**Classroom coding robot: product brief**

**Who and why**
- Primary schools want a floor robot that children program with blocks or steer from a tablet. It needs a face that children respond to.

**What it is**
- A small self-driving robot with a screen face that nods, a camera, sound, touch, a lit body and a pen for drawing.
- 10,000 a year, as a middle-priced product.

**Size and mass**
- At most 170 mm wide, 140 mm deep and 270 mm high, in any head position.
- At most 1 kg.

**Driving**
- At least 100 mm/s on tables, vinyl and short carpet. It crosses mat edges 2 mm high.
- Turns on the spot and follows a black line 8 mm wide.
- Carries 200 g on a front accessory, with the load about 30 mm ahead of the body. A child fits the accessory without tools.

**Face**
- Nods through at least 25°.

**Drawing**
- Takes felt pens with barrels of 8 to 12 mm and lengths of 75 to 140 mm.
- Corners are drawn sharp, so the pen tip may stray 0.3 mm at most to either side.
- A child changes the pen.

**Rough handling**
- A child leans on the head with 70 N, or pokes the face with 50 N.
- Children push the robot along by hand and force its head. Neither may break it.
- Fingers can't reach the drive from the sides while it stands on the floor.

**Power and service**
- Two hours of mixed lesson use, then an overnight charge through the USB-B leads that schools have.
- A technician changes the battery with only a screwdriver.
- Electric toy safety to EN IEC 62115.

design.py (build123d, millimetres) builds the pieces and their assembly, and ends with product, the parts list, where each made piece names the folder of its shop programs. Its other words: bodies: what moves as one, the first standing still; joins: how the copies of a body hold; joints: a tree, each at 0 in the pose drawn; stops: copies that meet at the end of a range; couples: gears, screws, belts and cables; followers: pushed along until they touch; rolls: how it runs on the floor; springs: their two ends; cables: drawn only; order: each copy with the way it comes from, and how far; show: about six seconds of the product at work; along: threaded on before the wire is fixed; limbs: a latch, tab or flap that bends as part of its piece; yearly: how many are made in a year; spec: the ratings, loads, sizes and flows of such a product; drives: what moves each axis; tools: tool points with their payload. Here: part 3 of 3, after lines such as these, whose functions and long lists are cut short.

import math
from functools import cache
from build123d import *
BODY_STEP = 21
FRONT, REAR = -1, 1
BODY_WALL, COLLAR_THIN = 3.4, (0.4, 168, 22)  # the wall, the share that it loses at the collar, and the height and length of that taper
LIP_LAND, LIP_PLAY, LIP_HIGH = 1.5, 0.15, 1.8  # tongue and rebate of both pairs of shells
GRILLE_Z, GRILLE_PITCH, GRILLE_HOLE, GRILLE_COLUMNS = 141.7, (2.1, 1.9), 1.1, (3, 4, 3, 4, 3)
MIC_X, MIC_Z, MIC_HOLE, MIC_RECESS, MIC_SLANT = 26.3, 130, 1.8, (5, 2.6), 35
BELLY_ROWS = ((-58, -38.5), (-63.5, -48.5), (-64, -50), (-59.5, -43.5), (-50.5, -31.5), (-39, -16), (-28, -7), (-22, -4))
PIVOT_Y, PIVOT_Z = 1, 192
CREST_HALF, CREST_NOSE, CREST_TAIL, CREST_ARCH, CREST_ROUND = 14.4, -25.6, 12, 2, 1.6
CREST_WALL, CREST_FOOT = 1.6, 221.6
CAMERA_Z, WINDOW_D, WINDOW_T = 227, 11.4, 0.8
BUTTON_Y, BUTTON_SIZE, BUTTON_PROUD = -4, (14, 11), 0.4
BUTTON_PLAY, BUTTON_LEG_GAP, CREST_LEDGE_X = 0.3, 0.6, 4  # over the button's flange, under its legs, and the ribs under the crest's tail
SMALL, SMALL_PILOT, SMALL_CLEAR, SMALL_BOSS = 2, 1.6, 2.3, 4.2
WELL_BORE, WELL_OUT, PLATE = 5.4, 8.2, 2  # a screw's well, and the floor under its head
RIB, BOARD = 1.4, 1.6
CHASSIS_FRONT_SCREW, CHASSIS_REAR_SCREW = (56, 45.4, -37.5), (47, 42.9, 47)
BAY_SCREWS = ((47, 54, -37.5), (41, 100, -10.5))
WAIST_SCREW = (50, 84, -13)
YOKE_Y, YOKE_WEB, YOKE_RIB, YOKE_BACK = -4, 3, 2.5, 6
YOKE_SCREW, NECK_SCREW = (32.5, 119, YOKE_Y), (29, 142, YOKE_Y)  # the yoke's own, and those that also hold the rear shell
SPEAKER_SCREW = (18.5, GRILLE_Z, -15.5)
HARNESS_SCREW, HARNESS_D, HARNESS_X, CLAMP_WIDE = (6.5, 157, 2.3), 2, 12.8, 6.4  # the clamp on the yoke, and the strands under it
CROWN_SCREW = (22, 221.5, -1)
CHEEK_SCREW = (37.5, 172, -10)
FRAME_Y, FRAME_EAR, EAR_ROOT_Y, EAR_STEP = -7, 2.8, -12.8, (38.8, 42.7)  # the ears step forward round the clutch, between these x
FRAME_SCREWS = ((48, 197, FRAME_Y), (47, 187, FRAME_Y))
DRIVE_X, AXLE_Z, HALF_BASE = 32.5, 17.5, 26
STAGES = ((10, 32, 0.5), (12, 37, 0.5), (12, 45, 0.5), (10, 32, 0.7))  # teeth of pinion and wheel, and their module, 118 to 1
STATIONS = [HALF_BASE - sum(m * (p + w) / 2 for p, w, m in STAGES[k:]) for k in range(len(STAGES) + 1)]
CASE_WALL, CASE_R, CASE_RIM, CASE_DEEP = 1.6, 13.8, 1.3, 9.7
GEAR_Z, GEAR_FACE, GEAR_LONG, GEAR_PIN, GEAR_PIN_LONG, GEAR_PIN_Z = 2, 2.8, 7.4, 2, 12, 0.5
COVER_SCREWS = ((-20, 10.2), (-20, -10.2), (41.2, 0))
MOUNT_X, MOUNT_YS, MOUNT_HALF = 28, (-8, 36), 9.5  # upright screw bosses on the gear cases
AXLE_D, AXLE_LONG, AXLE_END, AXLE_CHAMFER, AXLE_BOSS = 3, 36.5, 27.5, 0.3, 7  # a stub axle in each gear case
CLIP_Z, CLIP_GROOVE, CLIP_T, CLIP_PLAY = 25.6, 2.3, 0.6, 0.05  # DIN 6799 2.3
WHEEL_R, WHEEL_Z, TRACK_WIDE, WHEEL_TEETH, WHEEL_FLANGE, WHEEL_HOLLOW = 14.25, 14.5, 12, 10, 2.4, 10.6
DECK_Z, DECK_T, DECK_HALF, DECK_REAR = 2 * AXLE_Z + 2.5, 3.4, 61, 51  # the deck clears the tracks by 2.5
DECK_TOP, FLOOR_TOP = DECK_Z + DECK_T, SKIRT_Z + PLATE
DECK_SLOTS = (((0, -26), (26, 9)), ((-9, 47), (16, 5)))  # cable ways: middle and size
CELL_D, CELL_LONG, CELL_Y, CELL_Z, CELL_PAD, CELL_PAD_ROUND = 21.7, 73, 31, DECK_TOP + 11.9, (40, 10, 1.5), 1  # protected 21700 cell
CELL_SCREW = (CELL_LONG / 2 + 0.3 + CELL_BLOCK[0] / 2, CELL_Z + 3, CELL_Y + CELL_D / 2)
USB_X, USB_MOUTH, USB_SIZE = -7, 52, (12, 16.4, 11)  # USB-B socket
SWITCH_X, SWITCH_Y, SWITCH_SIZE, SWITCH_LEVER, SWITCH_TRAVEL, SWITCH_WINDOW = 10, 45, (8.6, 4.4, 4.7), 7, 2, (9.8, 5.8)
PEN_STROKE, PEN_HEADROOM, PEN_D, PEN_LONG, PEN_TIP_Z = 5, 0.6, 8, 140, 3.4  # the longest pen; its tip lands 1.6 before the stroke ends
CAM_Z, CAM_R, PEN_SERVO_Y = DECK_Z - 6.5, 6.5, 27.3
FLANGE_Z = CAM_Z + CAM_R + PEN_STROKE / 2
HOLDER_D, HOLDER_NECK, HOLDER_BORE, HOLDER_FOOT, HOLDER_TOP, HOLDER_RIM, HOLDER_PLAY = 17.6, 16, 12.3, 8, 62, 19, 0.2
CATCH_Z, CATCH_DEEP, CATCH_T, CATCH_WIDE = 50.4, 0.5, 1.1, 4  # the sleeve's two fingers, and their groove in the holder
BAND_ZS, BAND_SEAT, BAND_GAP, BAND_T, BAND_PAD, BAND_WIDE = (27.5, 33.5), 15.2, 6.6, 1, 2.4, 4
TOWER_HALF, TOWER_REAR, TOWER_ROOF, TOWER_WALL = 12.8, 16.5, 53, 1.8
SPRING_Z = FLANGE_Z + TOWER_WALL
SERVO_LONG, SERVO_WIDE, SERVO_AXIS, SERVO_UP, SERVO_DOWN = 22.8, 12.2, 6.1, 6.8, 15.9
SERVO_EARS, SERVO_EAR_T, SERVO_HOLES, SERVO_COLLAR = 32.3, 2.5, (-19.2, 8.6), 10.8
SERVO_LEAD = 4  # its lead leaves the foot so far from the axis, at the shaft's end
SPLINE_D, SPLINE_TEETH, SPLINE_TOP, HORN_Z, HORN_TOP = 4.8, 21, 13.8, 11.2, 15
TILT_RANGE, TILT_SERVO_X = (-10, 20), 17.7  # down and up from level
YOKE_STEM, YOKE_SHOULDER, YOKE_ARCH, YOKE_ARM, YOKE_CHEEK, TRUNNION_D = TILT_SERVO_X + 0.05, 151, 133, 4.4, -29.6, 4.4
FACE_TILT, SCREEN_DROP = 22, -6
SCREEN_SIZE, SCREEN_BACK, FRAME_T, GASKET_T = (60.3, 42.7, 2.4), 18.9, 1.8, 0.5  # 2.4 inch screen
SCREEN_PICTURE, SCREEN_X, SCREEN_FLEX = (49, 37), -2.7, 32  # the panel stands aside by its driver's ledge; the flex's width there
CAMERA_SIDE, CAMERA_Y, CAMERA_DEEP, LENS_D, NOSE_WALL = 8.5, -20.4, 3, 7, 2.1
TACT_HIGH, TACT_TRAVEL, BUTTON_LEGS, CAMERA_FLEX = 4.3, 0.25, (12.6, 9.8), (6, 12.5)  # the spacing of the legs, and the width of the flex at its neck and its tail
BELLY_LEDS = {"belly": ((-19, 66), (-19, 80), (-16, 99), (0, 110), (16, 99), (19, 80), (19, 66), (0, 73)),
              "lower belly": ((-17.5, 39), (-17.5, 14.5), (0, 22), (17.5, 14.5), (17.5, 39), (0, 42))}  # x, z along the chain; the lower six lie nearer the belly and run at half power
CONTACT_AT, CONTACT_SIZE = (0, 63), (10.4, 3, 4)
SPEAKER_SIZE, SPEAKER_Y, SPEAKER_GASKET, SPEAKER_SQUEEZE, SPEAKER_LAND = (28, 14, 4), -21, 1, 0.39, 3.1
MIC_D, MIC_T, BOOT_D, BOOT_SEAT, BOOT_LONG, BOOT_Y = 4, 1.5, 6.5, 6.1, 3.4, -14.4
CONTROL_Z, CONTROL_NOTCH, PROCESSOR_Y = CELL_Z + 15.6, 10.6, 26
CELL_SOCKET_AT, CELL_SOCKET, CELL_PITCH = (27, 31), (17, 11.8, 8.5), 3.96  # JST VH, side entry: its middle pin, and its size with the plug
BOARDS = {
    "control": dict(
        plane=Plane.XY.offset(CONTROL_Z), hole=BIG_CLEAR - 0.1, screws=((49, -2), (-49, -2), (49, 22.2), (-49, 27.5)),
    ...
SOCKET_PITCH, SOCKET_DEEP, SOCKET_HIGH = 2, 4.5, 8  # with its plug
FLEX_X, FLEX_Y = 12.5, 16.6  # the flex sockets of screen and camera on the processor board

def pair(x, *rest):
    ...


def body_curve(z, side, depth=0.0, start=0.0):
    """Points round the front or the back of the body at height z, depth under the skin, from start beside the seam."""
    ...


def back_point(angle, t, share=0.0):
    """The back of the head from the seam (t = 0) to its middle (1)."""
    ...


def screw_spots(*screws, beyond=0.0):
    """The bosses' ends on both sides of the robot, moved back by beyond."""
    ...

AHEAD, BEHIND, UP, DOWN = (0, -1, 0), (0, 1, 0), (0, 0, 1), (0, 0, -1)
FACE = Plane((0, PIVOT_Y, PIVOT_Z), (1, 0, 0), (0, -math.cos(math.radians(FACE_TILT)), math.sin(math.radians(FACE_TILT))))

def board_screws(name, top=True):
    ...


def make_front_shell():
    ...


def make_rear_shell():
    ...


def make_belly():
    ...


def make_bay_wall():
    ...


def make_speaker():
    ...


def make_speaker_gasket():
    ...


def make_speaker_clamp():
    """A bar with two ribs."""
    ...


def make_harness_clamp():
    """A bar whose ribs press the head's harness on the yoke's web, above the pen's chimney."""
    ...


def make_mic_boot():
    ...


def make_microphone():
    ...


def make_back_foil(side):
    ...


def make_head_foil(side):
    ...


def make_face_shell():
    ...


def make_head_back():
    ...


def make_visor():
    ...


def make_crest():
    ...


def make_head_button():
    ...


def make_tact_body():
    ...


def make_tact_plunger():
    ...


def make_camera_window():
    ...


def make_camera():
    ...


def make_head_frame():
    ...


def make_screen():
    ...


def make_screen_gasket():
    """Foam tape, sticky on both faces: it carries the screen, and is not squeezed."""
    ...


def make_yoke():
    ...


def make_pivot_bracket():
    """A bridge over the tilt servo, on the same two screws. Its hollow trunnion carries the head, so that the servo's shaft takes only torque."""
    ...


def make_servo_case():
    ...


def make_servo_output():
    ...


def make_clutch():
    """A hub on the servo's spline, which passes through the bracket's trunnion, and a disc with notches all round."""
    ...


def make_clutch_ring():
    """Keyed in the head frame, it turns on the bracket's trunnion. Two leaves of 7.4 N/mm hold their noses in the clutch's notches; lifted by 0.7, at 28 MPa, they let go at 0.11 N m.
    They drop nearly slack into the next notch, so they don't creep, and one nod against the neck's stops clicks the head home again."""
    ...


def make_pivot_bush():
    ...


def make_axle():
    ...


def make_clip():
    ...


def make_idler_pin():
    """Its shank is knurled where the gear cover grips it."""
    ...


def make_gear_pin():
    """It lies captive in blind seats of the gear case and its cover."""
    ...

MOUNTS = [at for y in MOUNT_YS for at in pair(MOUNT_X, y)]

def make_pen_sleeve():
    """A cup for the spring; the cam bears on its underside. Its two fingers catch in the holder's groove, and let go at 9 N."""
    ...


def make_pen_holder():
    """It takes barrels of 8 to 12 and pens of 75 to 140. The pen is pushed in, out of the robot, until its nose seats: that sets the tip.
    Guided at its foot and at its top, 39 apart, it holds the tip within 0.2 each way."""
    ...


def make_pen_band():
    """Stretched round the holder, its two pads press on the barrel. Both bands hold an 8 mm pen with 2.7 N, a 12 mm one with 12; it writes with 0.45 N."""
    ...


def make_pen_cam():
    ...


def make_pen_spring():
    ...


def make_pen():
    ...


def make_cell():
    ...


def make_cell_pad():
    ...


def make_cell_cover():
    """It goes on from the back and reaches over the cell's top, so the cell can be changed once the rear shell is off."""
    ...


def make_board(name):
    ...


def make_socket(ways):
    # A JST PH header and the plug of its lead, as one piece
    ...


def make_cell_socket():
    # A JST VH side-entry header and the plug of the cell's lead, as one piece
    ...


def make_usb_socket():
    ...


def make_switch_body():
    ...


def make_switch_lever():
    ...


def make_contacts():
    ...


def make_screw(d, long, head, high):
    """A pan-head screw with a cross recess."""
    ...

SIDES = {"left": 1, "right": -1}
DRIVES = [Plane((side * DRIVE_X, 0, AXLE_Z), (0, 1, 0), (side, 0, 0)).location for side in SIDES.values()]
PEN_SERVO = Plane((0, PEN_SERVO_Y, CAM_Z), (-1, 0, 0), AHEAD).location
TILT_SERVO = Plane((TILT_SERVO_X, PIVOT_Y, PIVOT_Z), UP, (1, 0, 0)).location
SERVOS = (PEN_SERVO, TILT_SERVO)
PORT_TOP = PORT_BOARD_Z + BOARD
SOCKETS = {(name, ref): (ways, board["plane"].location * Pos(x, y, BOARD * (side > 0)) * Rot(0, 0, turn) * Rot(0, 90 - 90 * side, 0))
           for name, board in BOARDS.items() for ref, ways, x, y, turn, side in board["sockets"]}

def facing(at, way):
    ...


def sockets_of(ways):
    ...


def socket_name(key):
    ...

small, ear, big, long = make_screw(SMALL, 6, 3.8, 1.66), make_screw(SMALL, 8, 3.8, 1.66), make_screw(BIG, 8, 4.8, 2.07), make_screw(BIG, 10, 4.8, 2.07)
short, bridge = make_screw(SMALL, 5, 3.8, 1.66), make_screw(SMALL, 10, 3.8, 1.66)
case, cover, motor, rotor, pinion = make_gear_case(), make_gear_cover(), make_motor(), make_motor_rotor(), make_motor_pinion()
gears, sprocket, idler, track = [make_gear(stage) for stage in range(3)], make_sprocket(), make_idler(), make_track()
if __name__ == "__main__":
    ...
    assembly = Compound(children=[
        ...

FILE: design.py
        *[drive * case for drive in DRIVES],  # Gear case
        *[drive * cover for drive in DRIVES],  # Gear cover
        *[drive * Pos(STATIONS[0], 0, 0) * motor for drive in DRIVES],  # Motor
        *[drive * Pos(STATIONS[0], 0, 0) * rotor for drive in DRIVES],  # Motor rotor
        *[drive * Pos(STATIONS[0], 0, GEAR_Z - 0.1) * pinion for drive in DRIVES],  # Motor pinion
        *[drive * Pos(STATIONS[1], 0, GEAR_Z) * gears[0] for drive in DRIVES],  # First gear
        *[drive * Pos(STATIONS[2], 0, GEAR_Z + GEAR_LONG) * Rot(180, 0, 0) * gears[1] for drive in DRIVES],  # Second gear
        *[drive * Pos(STATIONS[3], 0, GEAR_Z) * gears[2] for drive in DRIVES],  # Third gear
        *[drive * Pos(x, 0, GEAR_PIN_Z) * make_gear_pin() for drive in DRIVES for x in STATIONS[1:-1]],  # Gear pin
        *[drive * Pos(x, y, CASE_DEEP + CASE_WALL) * small for drive in DRIVES for x, y in COVER_SCREWS],  # Gear cover screw
        *[drive * Pos(HALF_BASE, 0, 0) * sprocket for drive in DRIVES],  # Sprocket
        *[drive * Pos(-HALF_BASE, 0, 0) * Rot(0, 0, 180 / WHEEL_TEETH) * idler for drive in DRIVES],  # Idler
        *[drive * Pos(-HALF_BASE, 0, CLIP_Z) * make_idler_pin() for drive in DRIVES],  # Idler pin
        *[drive * Pos(0, 0, WHEEL_Z + TRACK_WIDE / 2) * track for drive in DRIVES],  # Track
        *[drive * Pos(HALF_BASE, 0, AXLE_END - AXLE_LONG / 2) * make_axle() for drive in DRIVES],  # Axle
        *[drive * Pos(HALF_BASE, 0, z) * make_clip() for drive in DRIVES for z in (CLIP_Z + 0.02, 2 * AXLE_END - AXLE_LONG - CLIP_Z - CLIP_T - 0.02)],  # Axle clip
        *[Pos(x, y, AXLE_Z + MOUNT_HALF + PLATE) * big for x, y in MOUNTS],  # Drive screw
        *[facing((x, y, AXLE_Z - MOUNT_HALF - PLATE), DOWN) * big for x, y in MOUNTS],  # Bottom screw
        *[servo * make_servo_case() for servo in SERVOS],  # Servo
        *[servo * make_servo_output() for servo in SERVOS],  # Servo output
        *[servo * Pos(0, 0, HORN_TOP) * make_screw(SMALL, 4, 4, 1.6) for servo in SERVOS],  # Horn screw
        *[PEN_SERVO * facing((x, 0, 0), DOWN) * ear for x in SERVO_HOLES],  # Pen servo screw
        PEN_SERVO * make_pen_cam(),  # Pen cam-1
        Location() * make_pen_sleeve(),  # Pen sleeve-1
        Location() * make_pen_holder(),  # Pen holder-1
        *[Pos(0, 0, z) * Rot(0, 0, 90 * k) * make_pen_band() for k, z in enumerate(BAND_ZS)],  # Pen band
        Pos(0, 0, SPRING_Z) * make_pen_spring(),  # Pen spring-1
        Pos(0, 0, PEN_TIP_Z) * make_pen(),  # Pen-1
        Pos(0, CELL_Y, DECK_TOP) * make_cell_pad(),  # Cell pad-1
        facing((0, CELL_Y, CELL_Z), (1, 0, 0)) * make_cell(),  # Cell-1
        Pos(0, CELL_Y, CELL_Z) * make_cell_cover(),  # Cell cover-1
        *[facing(at, BEHIND) * big for at in screw_spots(CELL_SCREW, beyond=PLATE)],  # Cell cover screw
        BOARDS["control"]["plane"].location * make_board("control"),  # Control board-1
        *[Pos(at) * big for at in board_screws("control")],  # Control board screw
        Pos(*CELL_SOCKET_AT, CONTROL_Z + BOARD) * make_cell_socket(),  # Cell socket-1
        BOARDS["floor"]["plane"].location * make_board("floor"),  # Floor board-1
        BOARDS["port"]["plane"].location * make_board("port"),  # Port board-1
        *[Pos(at) * short for at in board_screws("floor")],  # Floor board screw
        *[Pos(at) * small for at in board_screws("port")],  # Low board screw
        Pos(USB_X, USB_MOUTH, PORT_TOP) * make_usb_socket(),  # USB socket-1
        Pos(SWITCH_X, SWITCH_Y, PORT_TOP) * make_switch_body(),  # Main switch-1
        Pos(SWITCH_X, SWITCH_Y, PORT_TOP) * make_switch_lever(),  # Main switch lever-1
        Location() * make_front_shell(),  # Front shell-1
        Location() * make_rear_shell(),  # Rear shell-1
        Location() * make_belly(),  # Belly-1
        Location() * make_bay_wall(),  # Bay wall-1
        *[facing(at, BEHIND) * big for at in screw_spots(*BAY_SCREWS, beyond=PLATE)],  # Bay screw
        *[facing(at, BEHIND) * big for at in screw_spots(CHASSIS_FRONT_SCREW, beyond=PLATE)],  # Front shell screw
        *[facing(at, BEHIND) * big for at in screw_spots(CHASSIS_REAR_SCREW, WAIST_SCREW, beyond=PLATE)],  # Rear shell screw
        *[facing(at, BEHIND) * long for at in screw_spots(NECK_SCREW, beyond=YOKE_WEB + PLATE)],  # Neck screw
        *[facing(at, BEHIND) * big for at in screw_spots(YOKE_SCREW, beyond=YOKE_WEB)],  # Yoke screw
        facing((0, HARNESS_SCREW[2], HARNESS_SCREW[1]), AHEAD) * make_harness_clamp(),  # Harness clamp-1
        *[facing(at, BEHIND) * small for at in screw_spots(HARNESS_SCREW, beyond=BOARD)],  # Harness screw
        BOARDS["belly"]["plane"].location * make_board("belly"),  # Belly board-1
        BOARDS["lower belly"]["plane"].location * make_board("lower belly"),  # Lower belly board-1
        *[facing(at, BEHIND) * small for name in BELLY_LEDS for at in board_screws(name, top=False)],  # Belly board screw
        BOARDS["belly"]["plane"].location * Pos(*CONTACT_AT, BOARD) * make_contacts(),  # Accessory contacts-1
        facing((0, SPEAKER_Y, GRILLE_Z), AHEAD) * make_speaker(),  # Speaker-1
        facing((0, SPEAKER_Y, GRILLE_Z), AHEAD) * make_speaker_gasket(),  # Speaker gasket-1
        facing((0, SPEAKER_SCREW[2], GRILLE_Z), AHEAD) * make_speaker_clamp(),  # Speaker clamp-1
        *[facing(at, BEHIND) * small for at in screw_spots(SPEAKER_SCREW, beyond=BOARD)],  # Speaker screw
        *[facing(at, BEHIND) * make_mic_boot() for at in pair(MIC_X, BOOT_Y, MIC_Z)],  # Microphone boot
        *[facing(at, BEHIND) * make_microphone() for at in pair(MIC_X, BOOT_Y + BOOT_LONG - MIC_T - 0.5, MIC_Z)],  # Microphone
        Location() * make_back_foil(1),  # Left back foil-1
        Location() * make_back_foil(-1),  # Right back foil-1
        Location() * make_yoke(),  # Neck yoke-1
        TILT_SERVO * make_pivot_bracket(),  # Pivot bracket-1
        *[TILT_SERVO * Pos(x, 0, SERVO_EAR_T + PLATE) * bridge for x in SERVO_HOLES],  # Tilt servo screw
        TILT_SERVO * make_clutch(),  # Clutch-1
        TILT_SERVO * make_clutch_ring(),  # Clutch ring-1
        facing((YOKE_CHEEK - 0.25, PIVOT_Y, PIVOT_Z), (-1, 0, 0)) * make_pivot_bush(),  # Pivot bush-1
        Location() * make_face_shell(),  # Face shell-1
        Location() * make_head_back(),  # Head back-1
        *[facing(at, BEHIND) * long for at in screw_spots(CROWN_SCREW, beyond=CREST_WALL + PLATE)],  # Crown screw
        *[facing(at, BEHIND) * big for at in screw_spots(CHEEK_SCREW, beyond=PLATE)],  # Cheek screw
        Location() * make_visor(),  # Visor-1
        Location() * make_head_frame(),  # Head frame-1
        *[facing(at, BEHIND) * ear for at in screw_spots(*FRAME_SCREWS, beyond=FRAME_EAR)],  # Frame screw
        FACE.location * Pos(SCREEN_X, SCREEN_DROP, SCREEN_BACK) * make_screen(),  # Screen-1
        FACE.location * Pos(SCREEN_X, SCREEN_DROP, SCREEN_BACK) * make_screen_gasket(),  # Screen gasket-1
        BOARDS["processor"]["plane"].location * make_board("processor"),  # Processor board-1
        *[facing(at, AHEAD) * small for at in board_screws("processor")],  # Processor screw
        Location() * make_head_foil(1),  # Left head foil-1
        Location() * make_head_foil(-1),  # Right head foil-1
        Location() * make_crest(),  # Crest-1
        Location() * make_head_button(),  # Head button-1
        facing((0, CAMERA_Y, CAMERA_Z), AHEAD) * make_camera(),  # Camera-1
        facing((0, CREST_NOSE + WINDOW_T, CAMERA_Z), AHEAD) * make_camera_window(),  # Camera window-1
        BOARDS["crest"]["plane"].location * make_board("crest"),  # Crest board-1
        *[facing(at, DOWN) * small for at in board_screws("crest", top=False)],  # Crest screw
        Pos(0, BUTTON_Y, CREST_FOOT) * make_tact_body(),  # Tact switch-1
        Pos(0, BUTTON_Y, CREST_FOOT) * make_tact_plunger(),  # Tact plunger-1
        *[SOCKETS[key][1] * make_socket(2) for key in sockets_of(2)],  # Socket 2-way
        *[SOCKETS[key][1] * make_socket(3) for key in sockets_of(3)],  # Socket 3-way
        *[SOCKETS[key][1] * make_socket(4) for key in sockets_of(4)],  # Socket 4-way
        *[SOCKETS[key][1] * make_socket(5) for key in sockets_of(5)],  # Socket 5-way
        *[SOCKETS[key][1] * make_socket(6) for key in sockets_of(6)],  # Socket 6-way
        *[SOCKETS[key][1] * make_socket(7) for key in sockets_of(7)],  # Socket 7-way
        *[SOCKETS[key][1] * make_socket(8) for key in sockets_of(8)],  # Socket 8-way
        *[SOCKETS[key][1] * make_socket(9) for key in sockets_of(9)],  # Socket 9-way
    ])


def made(material, finish, *names):
    return {name: {"folder": name.lower().replace(" ", "_"), "material": material, "finish": finish} for name in names}


def bought(what, material, finish, grams, **more):
    return {"bought": what, "material": material, "finish": finish, "grams": grams, **more}


def copies(name, count, first=1):
    return [f"{name}-{k}" for k in range(first, first + count)]


def put(names, way, travel=20):
    return {"put": [names] if isinstance(names, str) else names, "from": list(way), "travel": travel}


def group(name, first, *steps):
    return {"group": name, "steps": [{"put": [first] if isinstance(first, str) else first}, *steps]}


def board_sockets(name):
    return [socket_name(key) for key in SOCKETS if key[0] == name]


def board_group(name, *steps):
    side = BOARDS[name]["sockets"][0][-1]
    return group(f"{name} board", f"{name.capitalize()} board-1", put(board_sockets(name), tuple(BOARDS[name]["plane"].z_dir * side)), *steps)


def drive_group(name, k):
    """A whole side is built on the bench, where its track can be stretched over the wheels."""
    out, inward = (SIDES[name], 0, 0), (-SIDES[name], 0, 0)
    return group(f"{name} drive", f"Gear case-{k}", put([f"Motor-{k}", f"Motor rotor-{k}"], inward, 45), put(f"Motor pinion-{k}", out), put(copies("Gear pin", 3, 3 * k - 2), out),
                 put([f"First gear-{k}", f"Third gear-{k}"], out), put(f"Second gear-{k}", out), put(f"Gear cover-{k}", out), put(copies("Gear cover screw", 3, 3 * k - 2), out),
                 put(f"Axle-{k}", out, 40), put(f"Axle clip-{2 * k}", AHEAD, 6), put(f"Sprocket-{k}", out, 30), put(f"Axle clip-{2 * k - 1}", AHEAD, 6),
                 put(f"Idler-{k}", out), put(f"Idler pin-{k}", out), stretched(f"Track-{k}"))


def stretched(*names):
    return {"put": list(names), "in_place": "wound"}  # a rubber loop is stretched over its seat


def hinge(name, at, on="frame", axis=(1, 0, 0), **more):
    return {"name": name, "type": "hinge", "on": on, "moves": name, "at": list(at), "axis": list(axis), **more}


def slide(name, at, axis, travel, beyond=0, on="frame", **more):
    return {"name": name, "type": "slide", "on": on, "moves": name, "at": list(at), "axis": list(axis), "range": [-travel, beyond], **more}


def mouth(board, ref):
    place = Plane(SOCKETS[board, ref][1])
    return place.from_local_coords((0, 0, SOCKET_HIGH)), place.z_dir


def into(board, ref):
    at, way = mouth(board, ref)
    return at, -way


def lead(d, finish, *stations, body="frame"):
    """A cable through places, each with its heading and, if it is another, its body."""
    return {"d": d, "finish": finish, "through": [[(*on, body)[0], [round(v, 2) for v in at], [round(v, 3) for v in Vector(way).normalized()]] for at, way, *on in stations]}


def harness(d, finish, *stations, body="frame", apart=(1, 0.3, 0.2)):
    return [lead(d, colour, *[(Vector(at) + Vector(apart) * (side * d / 2), *rest) for at, *rest in stations], body=body) for side, colour in ((1, finish), (-1, "black rubber"))]


def on_screen(x, behind):
    """A place on the way of the screen's flex, so far behind the panel."""
    return FACE.from_local_coords((x, 0, SCREEN_BACK - behind))


def flex_socket(side):
    return (side * FLEX_X, PROCESSOR_Y - BOARD - 1, PIVOT_Z + FLEX_Y + 3.6), DOWN


PLUG_Z, RISER_FRONT, RISER_REAR = CONTROL_Z + BOARD + SOCKET_HIGH, -8.7, 42.5  # where the leads run
CLAMPED_Y, LEDGE_X = YOKE_Y + YOKE_WEB + 0.9, SCREEN_X - SCREEN_SIZE[0] / 2
PEN_LANDS = round(math.degrees(math.acos(1 - 2 * PEN_TIP_Z / PEN_STROKE)))  # the cam's angle at which the pen meets the paper
PEN_OUT = PEN_TIP_Z + PEN_LONG  # the holder's way out of the robot
FINGER_X = HOLDER_NECK / 2 + CATCH_T / 2
(FRONT_WAY, _), (REAR_WAY, _) = DECK_SLOTS
MOTOR_NAME = "DC motor 130, 3.6 V, 12000 rpm, 4.1 mN m and 1.73 A at stall, with knurled shaft and Hall encoder"
SERVO_NAME = "micro servo 5 V, metal gears, 0.18 N m, with potentiometer"
TACT_NAME, SWITCH_NAME = "tact switch 6 x 6 x 4.3", "slide switch SK12, right angle, 30 V 0.5 A"
WHITE, BLACK, NATURAL = "#f2f2f2 plastic", "black plastic", "#e9e6da plastic"
TRAIN = (("rotor", "Motor pinion"), ("first gear", "First gear"), ("second gear", "Second gear"), ("third gear", "Third gear"), ("track", "Sprocket"))
NUMBERED = list(zip(SIDES, (1, 2)))

product = {
    "name": "Classroom coding robot",
    "yearly": 10000,
    "pieces": {
        **made("ABS", WHITE, "Front shell", "Rear shell", "Face shell", "Head back", "Bay wall"),
        **made("ABS", BLACK, "Chassis", "Bottom cover", "Head frame", "Cell cover", "Speaker clamp", "Harness clamp"),
        **made("PC", "#8ff6fa plastic", "Belly"),
        **made("PC", "#c8f8fa plastic", "Crest", "Head button"),
        **made("PC", "#0c0c0e plastic", "Visor"),
        **made("acrylic", "#1c1c1e plastic", "Camera window"),
        **made("PA6-GF30", BLACK, "Neck yoke", "Pivot bracket", "Gear case", "Gear cover", "Third gear"),
        **made("acetal (POM)", NATURAL, "Motor pinion", "Second gear", "Sprocket", "Idler", "Pen sleeve", "Pen holder", "Clutch ring", "Pivot bush"),
        **made("PA6", NATURAL, "First gear", "Pen cam", "Clutch"),
        **made("TPE", "black rubber", "Track"),
        **made("silicone", "black rubber", "Microphone boot", "Pen band"),
        **made("foam", "black rubber", "Speaker gasket", "Screen gasket", "Cell pad"),
        **made("stainless steel 303", "stainless steel", "Axle"),
        **made("cold-heading steel C10C", "nickel", "Idler pin"),
        **made("stainless steel 304", "stainless steel", "Pen spring"),
        **made("FR4", "green plastic", *[f"{name.capitalize()} board" for name in BOARDS]),
        "Motor": bought(MOTOR_NAME, "steel", "zinc steel", 20),
        "Motor rotor": bought(MOTOR_NAME, "steel", "steel", 2),
        "Servo": bought(SERVO_NAME, "ABS", "#20204a plastic", 12.7),
        "Servo output": bought(SERVO_NAME, "brass", "brass", 0.7, threads=[{"male": False, "d": SMALL, "pitch": 0.4, "from": [0, 0, SPLINE_TOP], "to": [0, 0, SPLINE_TOP - 5]}]),
        "Cell": bought("lithium-ion cell 21700, 3.6 V 5000 mAh 10 A, with protection circuit, thermistor and lead", "steel", "#2a62b8 plastic", 74),
        "Screen": bought("TFT screen 2.4 inch, 320 x 240, 3.3 V, with 120 mm flex", "glass", BLACK, 12),
        "Camera": bought("camera module OV5640, 5 megapixels, with 120 mm flex", "ABS", BLACK, 1),
        "Speaker": bought("speaker 28 x 14, 8 ohm 1 W, with lead", "steel", BLACK, 3.5),
        "Microphone": bought("electret microphone 4 x 1.5, with lead", "aluminium", "aluminium", 0.2),
        "USB socket": bought("USB-B socket, right angle", "steel", "nickel", 3.2),
        "Main switch": bought(SWITCH_NAME, "steel", "nickel", 0.5),
        "Main switch lever": bought(SWITCH_NAME, "PA6", BLACK, 0.1),
        "Tact switch": bought(TACT_NAME, "PA6", BLACK, 0.2),
        "Tact plunger": bought(TACT_NAME, "PA6", BLACK, 0.05),
        "Accessory contacts": bought("spring contact block, 4 pins at 2.54, 2 A", "PA6", BLACK, 0.5),
        "Pen": bought(f"felt pen, {PEN_D} mm barrel, {PEN_LONG} long", "PP", "#2a62b8 plastic", 6, prop=True),
        "Cell socket": bought("JST VH header and plug, side entry, 3 ways, 10 A", "PA6", NATURAL, 2),
        **{f"{side} {place} foil": bought("self-adhesive copper foil touch pad, with lead", "copper", "copper", 0.25) for side in ("Left", "Right") for place in ("back", "head")},
        **{f"Socket {ways}-way": bought(f"JST PH header and plug, {ways} ways, 2 A", "PA6", NATURAL, round(0.12 * ways, 2)) for ways in sorted({ways for ways, _ in SOCKETS.values()})},
        "Gear pin": {"bought": f"ISO2338 {GEAR_PIN}x{GEAR_PIN_LONG}"},
        "Axle clip": {"bought": f"DIN6799 {CLIP_GROOVE}"},
        "Horn screw": {"bought": "ISO7045 M2x4"},  # with a thread-locking patch
        **{f"{name} screw": {"bought": "TAPPING 2x6"} for name in ("Gear cover", "Low board", "Belly board", "Speaker", "Harness", "Processor", "Crest")},
        **{f"{name} screw": {"bought": "TAPPING 2x8"} for name in ("Pen servo", "Frame")},
        "Floor board screw": {"bought": "TAPPING 2x5"},
        "Tilt servo screw": {"bought": "TAPPING 2x10"},
        **{f"{name} screw": {"bought": "TAPPING 2.5x8"} for name in ("Drive", "Bottom", "Cell cover", "Control board", "Bay", "Front shell", "Rear shell", "Yoke", "Cheek")},
        **{f"{name} screw": {"bought": "TAPPING 2.5x10"} for name in ("Neck", "Crown")},
    },
    "bodies": {
        "frame": ["Chassis-1"],
        **{f"{side} {part}": [f"{piece}-{k}"] + [f"Motor rotor-{k}"] * (part == "rotor") for side, k in NUMBERED for part, piece in (*TRAIN, ("idler", "Idler"))},
        "pen cam": ["Servo output-1", "Pen cam-1", "Horn screw-1"],
        "pen": ["Pen sleeve-1"],
        "pen holder": ["Pen holder-1", *copies("Pen band", 2)],
        "felt pen": ["Pen-1"],
        "main switch": ["Main switch lever-1"],
        "head": ["Face shell-1", "Head back-1", "Visor-1", "Head frame-1", "Screen-1", "Screen gasket-1", "Processor board-1", "Left head foil-1", "Right head foil-1", "Crest-1", "Camera-1", "Camera window-1",
                 "Crest board-1", "Tact switch-1", "Servo output-2", "Horn screw-2", "Clutch-1", "Clutch ring-1", "Pivot bush-1", *copies("Crown screw", 2), *copies("Cheek screw", 2), *copies("Frame screw", 4),
                 *copies("Processor screw", 4), *copies("Crest screw", 4), *board_sockets("processor"), *board_sockets("crest")],
        "button": ["Head button-1", "Tact plunger-1"],  # the button only lies on the plunger, and lifts off it within its play
    },
    "joins": [
        *[[f"Motor-{k}", f"Gear case-{k}", "snap"] for _, k in NUMBERED],
        *[[f"Motor pinion-{k}", f"Motor rotor-{k}", "press"] for _, k in NUMBERED],
        *[[f"Idler pin-{k}", f"Gear cover-{k}", "press"] for _, k in NUMBERED],
        *[[f"Microphone-{k}", f"Microphone boot-{k}", "press"] for _, k in NUMBERED],
        *[[f"Microphone boot-{k}", "Front shell-1", "press"] for _, k in NUMBERED],
        *[[f"{side} {place} foil-1", shell, "glue"] for side in ("Left", "Right") for place, shell in (("back", "Rear shell-1"), ("head", "Head back-1"))],
        *[[socket, f"{name.capitalize()} board-1", "solder"] for name in BOARDS for socket in board_sockets(name)],
        ["Cell socket-1", "Control board-1", "solder"],
        ["USB socket-1", "Port board-1", "solder"], ["Main switch-1", "Port board-1", "solder"], ["Tact switch-1", "Crest board-1", "solder"], ["Accessory contacts-1", "Belly board-1", "solder"],
        ["Belly-1", "Bay wall-1", "snap"], *[[band, "Pen holder-1", "press"] for band in copies("Pen band", 2)],
        # Visor, window, screen, foils, pad and gaskets are held by adhesive film
        ["Visor-1", "Face shell-1", "glue"], ["Camera window-1", "Crest-1", "glue"], ["Screen gasket-1", "Head frame-1", "glue"], ["Screen-1", "Screen gasket-1", "glue"],
        ["Cell pad-1", "Chassis-1", "glue"], ["Speaker gasket-1", "Speaker-1", "glue"],
    ],
    "joints": [
        *[hinge(f"{side} {part}", (sign * DRIVE_X, y, AXLE_Z)) for side, sign in SIDES.items() for (part, _), y in zip(TRAIN, STATIONS)],
        *[hinge(f"{side} idler", (sign * DRIVE_X, -HALF_BASE, AXLE_Z)) for side, sign in SIDES.items()],
        hinge("head", (0, PIVOT_Y, PIVOT_Z), axis=(-1, 0, 0), range=list(TILT_RANGE)),  # the neck slot's ends meet the yoke 2.5 to 3 degrees further on
        hinge("pen cam", (0, PEN_SERVO_Y, CAM_Z), axis=BEHIND, range=[0, 180]),
        slide("pen", (0, 0, FLANGE_Z), UP, PEN_STROKE, PEN_HEADROOM),
        slide("pen holder", (0, 0, FLANGE_Z), UP, PEN_OUT, on="pen", comes_out=True, lifted=True, holds_by=["Pen holder-1", "Pen sleeve-1"]),
        slide("felt pen", (0, 0, PEN_TIP_Z), DOWN, HOLDER_TOP - PEN_TIP_Z, on="pen holder", after={"pen holder": -PEN_OUT}, comes_out=True, lifted=True, holds_by=["Pen-1", "Pen band-1"]),
        slide("main switch", (SWITCH_X, SWITCH_Y, PORT_TOP + SWITCH_SIZE[2] / 2), (1, 0, 0), SWITCH_TRAVEL, holds_by=["Main switch lever-1", "Main switch-1"]),
        slide("button", (0, BUTTON_Y, CREST_FOOT + TACT_HIGH), UP, TACT_TRAVEL, BUTTON_PLAY, on="head", holds_by=["Tact plunger-1", "Tact switch-1"]),
    ],
    "stops": [
        {"joint": "pen", "at": PEN_HEADROOM, "between": ["Pen sleeve-1", "Chassis-1"]},
        {"joint": "pen", "at": -PEN_STROKE, "between": ["Pen sleeve-1", "Bottom cover-1"]},
        {"joint": "pen holder", "at": 0, "between": ["Pen holder-1", "Pen sleeve-1"]},
        {"joint": "felt pen", "at": 0, "between": ["Pen-1", "Pen holder-1"]},
        *[{"joint": "main switch", "at": at, "between": ["Main switch lever-1", "Main switch-1"]} for at in (-SWITCH_TRAVEL, 0)],
        {"joint": "button", "at": BUTTON_PLAY, "between": ["Head button-1", "Crest-1"]},
        {"joint": "button", "at": -TACT_TRAVEL, "between": ["Tact plunger-1", "Tact switch-1"]},
    ],
    "couples": [
        *[{"follows": f"{side} {fast[0]}", "drive": f"{side} {slow[0]}", "ratio": -wheel / pinion, "between": [f"{fast[1]}-{k}", f"{slow[1]}-{k}"]}
          for side, k in NUMBERED for fast, slow, (pinion, wheel, _) in list(zip(TRAIN, TRAIN[1:], STAGES))[::-1]],
        *[{"follows": f"{side} idler", "drive": f"{side} track", "between": [f"Idler-{k}", f"Sprocket-{k}"], "belt": f"Track-{k}"} for side, k in NUMBERED],
    ],
    "limbs": [{"name": f"{side} finger", "of": "Pen sleeve-1", "at": [sign * FINGER_X, 0, SPRING_Z], "axis": [0, sign, 0], "range": [0, 4],
               "box": [[sign * FINGER_X - 1.5, -CATCH_WIDE / 2 - 0.1, SPRING_Z + 0.1], [sign * FINGER_X + 1.5, CATCH_WIDE / 2 + 0.1, CATCH_Z + 1]]} for side, sign in SIDES.items()],
    "followers": [{"joint": "pen", "between": ["Pen sleeve-1", "Pen cam-1"], "toward": -1}, *[{"joint": f"{side} finger", "between": [f"{side} finger", "Pen holder-1"], "toward": -1} for side in SIDES]],
    "springs": [{"copy": "Pen spring-1", "from": ["pen", [0, 0, SPRING_Z]], "to": ["frame", [0, 0, TOWER_ROOF]]}],
    "rolls": {"along": list(AHEAD), "wheels": [[f"{side} track", f"Sprocket-{k}"] for side, k in NUMBERED]},  # it runs on its tracks, and the sprockets on those
    "drives": [
        # Tracks: 2.36 mN m at the driver's limit x 118 x 0.66 is 0.18 N m; 608 degrees a second unloaded, and 540 (142 mm/s) on a floor. Head: its peak is the clutch's.
        # The controller ramps the tracks at 0.4 m/s2, a third of what would tip the robot with its payload.
        *[{"joint": f"{side} track", "by": [f"Motor-{k}", f"Motor rotor-{k}"], "rated": 0.1, "peak": 0.18, "speed": 540} for side, k in NUMBERED],
        {"joint": "head", "by": ["Servo-2", "Servo output-2"], "rated": 0.06, "peak": 0.11, "speed": 60},
        {"joint": "pen cam", "by": ["Servo-1", "Servo output-1"], "rated": 0.06, "peak": 0.18, "speed": 600},
    ],
    "tools": [{"on": "Belly-1", "at": [0, BELLY_ROWS[1][0] - 30, BODY_STEP], "payload_kg": 0.2}],  # the load lies on the optional forklift, which takes the belly's place
    # Rails. Cell: 3.6 V, 10 A plug (J1) and fuse; charged at 1 A from the USB-B socket's 5 V by the charger on the port board, through J2 and a 2 A fuse.
    # The cell feeds the DRV8833 (track motors, limited to 1 A each, with their encoders, J3 and J4) and two LTC3119 converters, which part their outputs from it when off. The main switch (J2) holds the enable pins of all three.
    # Servo rail, 5 V, 2.7 A from a cell at 3.3 V: pen and tilt servos (0.7 A each, J5 and J6), belly lights (0.5 A) and accessory contacts (0.45 A, both J9), 2.35 A in all. A 0.75 A fuse on the belly board, which resets itself, guards the contacts.
    # Logic rail, the same: head (0.7 A, J7), amplifier (0.35 A, speaker J10), 3.3 V (0.2 A: controller, floor sensors J8, back touch pads J13 and J14) and a quiet 3.3 V (microphones J11 and J12), 1.25 A in all.
    # With everything at its peak a cell at 3.3 V gives 8.1 A. What the motors generate when the robot is pushed flows back into the cell, past a surge clamp, and reaches neither 5 V rail.
    # The head's harness, J7, carries 5 V, USB, sound and the serial link; screen, camera, crest lights, head button and head touch pads plug into the processor board, which makes its own 3.3, 2.8 and 1.5 V.
    # The control board's sockets that carry a supply differ in their ways, unless their pins are alike: servos 3, belly 5, motors 6, port 7, head 8, floor 9.
    # Leads that cross from one shell to another lie in loops, so that they can be plugged with the shells 45 apart.
    # The servos hold their place by their own potentiometers; the controller reports the place that it last set
    # There is no brake, fan or stop button: the main switch shuts off the motor driver and the servo rail, whatever the controller does.
    "cables": [
        *harness(1.8, "red rubber", ((CELL_LONG / 2 + 0.8, 34.6, CELL_Z + 8.2), (1, 0, 0)), ((45, 35, CELL_Z + 8.2), (1, 0, 0)), ((52, 34.6, CONTROL_Z - 0.8), UP),
                 ((CELL_SOCKET_AT[0] + CELL_SOCKET[0], CELL_SOCKET_AT[1] + 1, CONTROL_Z + BOARD + CELL_SOCKET[2] / 2), (-1, 0, 0)), apart=(0, 1, 0)),
        *harness(1.6, "red rubber", mouth("port", "J1"), ((-12, REAR_WAY[1], DECK_Z + 1), UP), ((-12, REAR_WAY[1], CELL_Z + 4), UP), ((-14, RISER_REAR, PLUG_Z - 2), UP), ((-21, 38.2, PLUG_Z + 6), (-14, -7.5, 0)),
                 into("control", "J2")),
        *[strand for s, ref in ((-1, "J3"), (1, "J4")) for strand in harness(
            1.5, "red rubber", ((s * 3.2, STATIONS[0] - 7.4, AXLE_Z + 4.5), UP), ((s * 7, FRONT_WAY[1], DECK_Z + 1.5), (s * 0.4, 0.4, 1)), ((s * 22, -18, 49), (s, 0.4, 0.25)), ((s * 38, RISER_FRONT, 64), UP),
            ((s * 38, RISER_FRONT, PLUG_Z), UP), ((s * 31.5, -5.4, PLUG_Z + 7.4), (-s * 13, 6.7, 0)), into("control", ref))],
        *harness(1.6, "grey rubber", mouth("floor", "J1"), ((0, -33, 28), (0, 1, 0.6)), ((-2, -25.5, DECK_Z + 1.5), (-0.3, 0.2, 1)), ((-14, -19, 50), (-1, 0.6, 0.7)), ((-21, RISER_FRONT, 65), UP),
                 ((-21, RISER_FRONT, PLUG_Z), UP), ((-17.8, -1.8, PLUG_Z + 7.6), (6.5, 13.7, 0)), into("control", "J8")),
        *harness(1.2, "orange rubber", ((-SERVO_LEAD, PEN_SERVO_Y + SERVO_DOWN, CAM_Z), BEHIND), ((-SERVO_LEAD, REAR_WAY[1] + 0.4, CAM_Z + 4.2), UP), ((-SERVO_LEAD, REAR_WAY[1], CELL_Z + 4), UP),
                 ((-SERVO_LEAD, RISER_REAR, PLUG_Z - 1), UP), ((0.2, 38.4, PLUG_Z + 5), (8.5, -7.5, 0)), into("control", "J5")),

        *harness(1.2, "orange rubber", ((TILT_SERVO_X - SERVO_DOWN, PIVOT_Y, PIVOT_Z + SERVO_LEAD), (-1, 0, 0)), ((-4.5, 2, 190), DOWN), ((-4.5, 2, 174), DOWN), ((4, 2, 167), (1, 0, -0.15)),
                 ((HARNESS_X, CLAMPED_Y, 161.5), DOWN), ((HARNESS_X, CLAMPED_Y, 150), DOWN), ((HARNESS_X, 9, 136), (0, 0.7, -1)), ((11, 20, 105), (-0.1, 0.3, -1)), into("control", "J6"), apart=(1, 0, 0)),
        *harness(HARNESS_D, "grey rubber", mouth("control", "J7"), ((-11, 22, 104), (0, -0.45, 1)), ((-HARNESS_X, 9.5, 136), (0, -0.7, 1)), ((-HARNESS_X, CLAMPED_Y, 152), UP), ((-HARNESS_X, CLAMPED_Y, 162), UP),
                 ((-11, 9, 170), (0.4, 1, 0)), ((0, 17.5, 168.5), (1, 0.15, 0), "head"), ((7.5, 18, 176), UP, "head"), ((0, 15.5, 183), (-1, -0.4, -0.1), "head"), ((-11, 9.6, 188), UP, "head"),
                 (*into("processor", "J1"), "head"), apart=(1, 0, 0)),
        *harness(1.5, "red rubber", mouth("belly", "J1"), ((16, 12, 104), (0, 1, -0.8)), into("control", "J9")),
        *harness(1.2, "red rubber", mouth("belly", "J3"), ((-21, 2, 106), (-0.6, 0, -1)), ((-28, RISER_FRONT - 1, 88), DOWN), ((-28, RISER_FRONT - 1, 62), DOWN), ((-19, -22, 47), (0.7, -0.7, -0.3)),
                 into("lower belly", "J1")),
        *harness(0.9, "red rubber", ((-5, SPEAKER_Y + SPEAKER_SIZE[2], GRILLE_Z - 4.3), BEHIND), ((-12, -9, 132), (-0.7, 0, -0.7)), ((-26, -7, 105), (-0.4, 0, -1)), into("control", "J10")),
        *[strand for s, ref in ((-1, "J11"), (1, "J12")) for strand in harness(
            0.8, "red rubber", ((s * MIC_X, BOOT_Y + BOOT_LONG - 0.5, MIC_Z), BEHIND), ((s * MIC_X, -6.5, MIC_Z - 5), DOWN), ((s * 28, -6, 106), (s * 0.3, 0.2, -1)), into("control", ref))],
        *[lead(0.8, "white rubber", (body_curve(96, REAR, BODY_WALL + 0.2, LIP_HIGH + LIP_PLAY)[14 - 5 * s], (0, -1, -0.5)), ((s * 24, 12, 88), AHEAD), ((s * 24, 3, 97), UP), ((s * 28, 11, 107), (s * 0.4, 1, 0)),
               ((s * 35, 17, 97), (s * 0.3, 0, -1)), into("control", ref)) for s, ref in ((-1, "J13"), (1, "J14"))],
        *[lead(0.8, "white rubber", (back_point(s * math.radians(98), 0.16, 1.08), (-s, 0, 0)), ((s * 39, 15, 178.5), (-s, 0, 0)), ((s * 30, 15.5, 179.5), (-s, -0.1, 0.3)), ((s * 25, 13.7, 184.3), UP),
               into("processor", ref), body="head") for s, ref in ((-1, "J3"), (1, "J4"))],
        *harness(1.1, "grey rubber", mouth("crest", "J1"), ((0, 2, 207.5), AHEAD), ((6, -4.5, 208), (1, 0, 0)), ((20, -4.5, 210), (1, 0, 0)), ((27, 3, 211), BEHIND), ((20, 10.5, 209.5), (-1, 0, -0.2)),
                 ((6, 10.5, 204), (-1, 0, -0.5)), into("processor", "J2"), body="head"),
        lead(0.3, "orange plastic", (on_screen(LEDGE_X, -1.75), (-1, 0, 0)), (on_screen(LEDGE_X - 1, -0.75), -FACE.z_dir), (on_screen(LEDGE_X, 0.25), (1, 0, 0)), (on_screen(-15, 0.25), (1, 0, 0)),
             (on_screen(-FLEX_X, 3.2), (0, 1, 0.3)), ((-FLEX_X, -4, 208.5), BEHIND), ((-FLEX_X, 17, 208.5), BEHIND), ((-FLEX_X, 18.5, 210), UP), ((-FLEX_X, 17, 211.5), AHEAD), ((-FLEX_X, -3, 211.5), AHEAD),
             ((-FLEX_X, -4.5, 213), UP), ((-FLEX_X, -3, 214.5), BEHIND), ((-FLEX_X, 21, 214.5), BEHIND), flex_socket(-1), body="head"),
        lead(0.3, "orange plastic", ((0, CAMERA_Y + CAMERA_DEEP, CAMERA_Z - 2), BEHIND), ((0, -16.3, CREST_FOOT + 2), DOWN), ((0, -16.3, CREST_FOOT - 2), DOWN), ((1, -13, 216.8), BEHIND), ((9, 1, 216.6), (0.4, 1, 0)),
             ((FLEX_X, 12, 216.4), BEHIND), ((FLEX_X, 15, 213), DOWN), ((FLEX_X, 15, 187), DOWN), ((FLEX_X, 16.5, 185.5), BEHIND), ((FLEX_X, 18, 187), UP), ((FLEX_X, 18, 212), UP), ((FLEX_X, 20.7, 214.9), BEHIND),
             flex_socket(1), body="head"),
    ],
    "order": [
        {"put": ["Chassis-1"]}, put("Pen spring-1", DOWN), put("Pen sleeve-1", DOWN),
        group("pen drive", ["Servo-1", "Servo output-1"], put("Pen cam-1", AHEAD), put("Horn screw-1", AHEAD)), put("@pen drive", DOWN), put(copies("Pen servo screw", 2), BEHIND),
        *[step for side, k in NUMBERED for step in (drive_group(side, k), put(f"@{side} drive", DOWN, 30))], put(copies("Drive screw", 4), UP),
        board_group("floor"), board_group("port", put("USB socket-1", UP), put(["Main switch-1", "Main switch lever-1"], UP)),
        group("bottom", "Bottom cover-1", put("@floor board", UP), put("@port board", UP), put(copies("Floor board screw", 2) + copies("Low board screw", 3), UP)),
        put("@bottom", DOWN, 35), put(copies("Bottom screw", 4), DOWN),
        put("Cell pad-1", UP), board_group("control", put("Cell socket-1", UP)), put("@control board", UP, 85), put(copies("Control board screw", 4), UP),
        put("Cell-1", BEHIND, 35), put("Cell cover-1", BEHIND, 30), put(copies("Cell cover screw", 2), BEHIND),
        board_group("belly", put("Accessory contacts-1", AHEAD)), board_group("lower belly"), group("speaker", "Speaker-1", put("Speaker gasket-1", AHEAD)),
        group("front", "Front shell-1", put(copies("Microphone boot", 2), BEHIND), put(copies("Microphone", 2), BEHIND), put("@speaker", BEHIND, 30), put("Speaker clamp-1", BEHIND), put(copies("Speaker screw", 2), BEHIND),
              put("Bay wall-1", BEHIND, 60), put(copies("Bay screw", 4), BEHIND), put("@belly board", BEHIND), put("@lower belly board", BEHIND), put(copies("Belly board screw", 4), BEHIND)),
        put("@front", AHEAD, 60), put(copies("Front shell screw", 2), BEHIND),
        board_group("crest", put(["Tact switch-1", "Tact plunger-1"], UP)),
        group("crest", "Crest-1", put("Camera window-1", AHEAD), put("Head button-1", DOWN), put("Camera-1", DOWN), put("@crest board", DOWN), put(copies("Crest screw", 4), DOWN)),
        group("screen", "Head frame-1", put("Screen gasket-1", tuple(FACE.z_dir)), put("Screen-1", tuple(FACE.z_dir))),
        group("neck", "Neck yoke-1", put(["Servo-2", "Servo output-2"], BEHIND, 25), put("Pivot bracket-1", (1, 0, 0)), put(copies("Tilt servo screw", 2), (1, 0, 0)), put("Clutch ring-1", (1, 0, 0)),
              put("Clutch-1", (1, 0, 0)), put("Horn screw-2", (1, 0, 0)), put("Pivot bush-1", (-1, 0, 0)), put("Harness clamp-1", BEHIND), put(copies("Harness screw", 2), BEHIND)),
        board_group("processor"),
        group("head back", "Head back-1", put(["Left head foil-1", "Right head foil-1"], AHEAD), put("@processor board", AHEAD, 35), put(copies("Processor screw", 4), AHEAD)),
        group("head", "Face shell-1", put("Visor-1", BEHIND, 50), put("@screen", BEHIND, 40), put(copies("Frame screw", 4), BEHIND), put("@crest", UP, 25), put("@neck", BEHIND, 30),
              put("@head back", BEHIND, 40), put(copies("Crown screw", 2), BEHIND, 40), put(copies("Cheek screw", 2), BEHIND, 50)),
        put("@head", BEHIND, 60), put(copies("Yoke screw", 2), BEHIND),
        group("back", "Rear shell-1", put(["Left back foil-1", "Right back foil-1"], AHEAD)), put("@back", BEHIND, 90), put(copies("Rear shell screw", 4), BEHIND, 60), put(copies("Neck screw", 2), BEHIND, 45),
        put("Belly-1", AHEAD, 45), group("pen", "Pen holder-1", stretched(*copies("Pen band", 2)), put("Pen-1", UP, 60)), put("@pen", DOWN, PEN_OUT),
    ],
    "show": [
        {"light": True, "seconds": 0.5},
        {"move": {"head": TILT_RANGE[1]}, "seconds": 0.8},
        {"move": {"head": TILT_RANGE[0], "pen cam": PEN_LANDS}, "seconds": 0.9},  # the cam goes on to 180, and leaves the spring to press the pen
        {"move": {"roll": 150}, "seconds": 1.6},
        {"move": {"head": 0, "pen cam": 0}, "seconds": 0.8},
        {"move": {"roll": 0}, "seconds": 1.5},
    ],
    "spec": {"grams": 900, "volts": 3.6,
             "loads": [{"on": "Crest-1", "newtons": 70, "way": list(DOWN)}, {"on": "Visor-1", "newtons": 50, "way": list(BEHIND)}]},  # a child leans on the head, or pokes the face
}
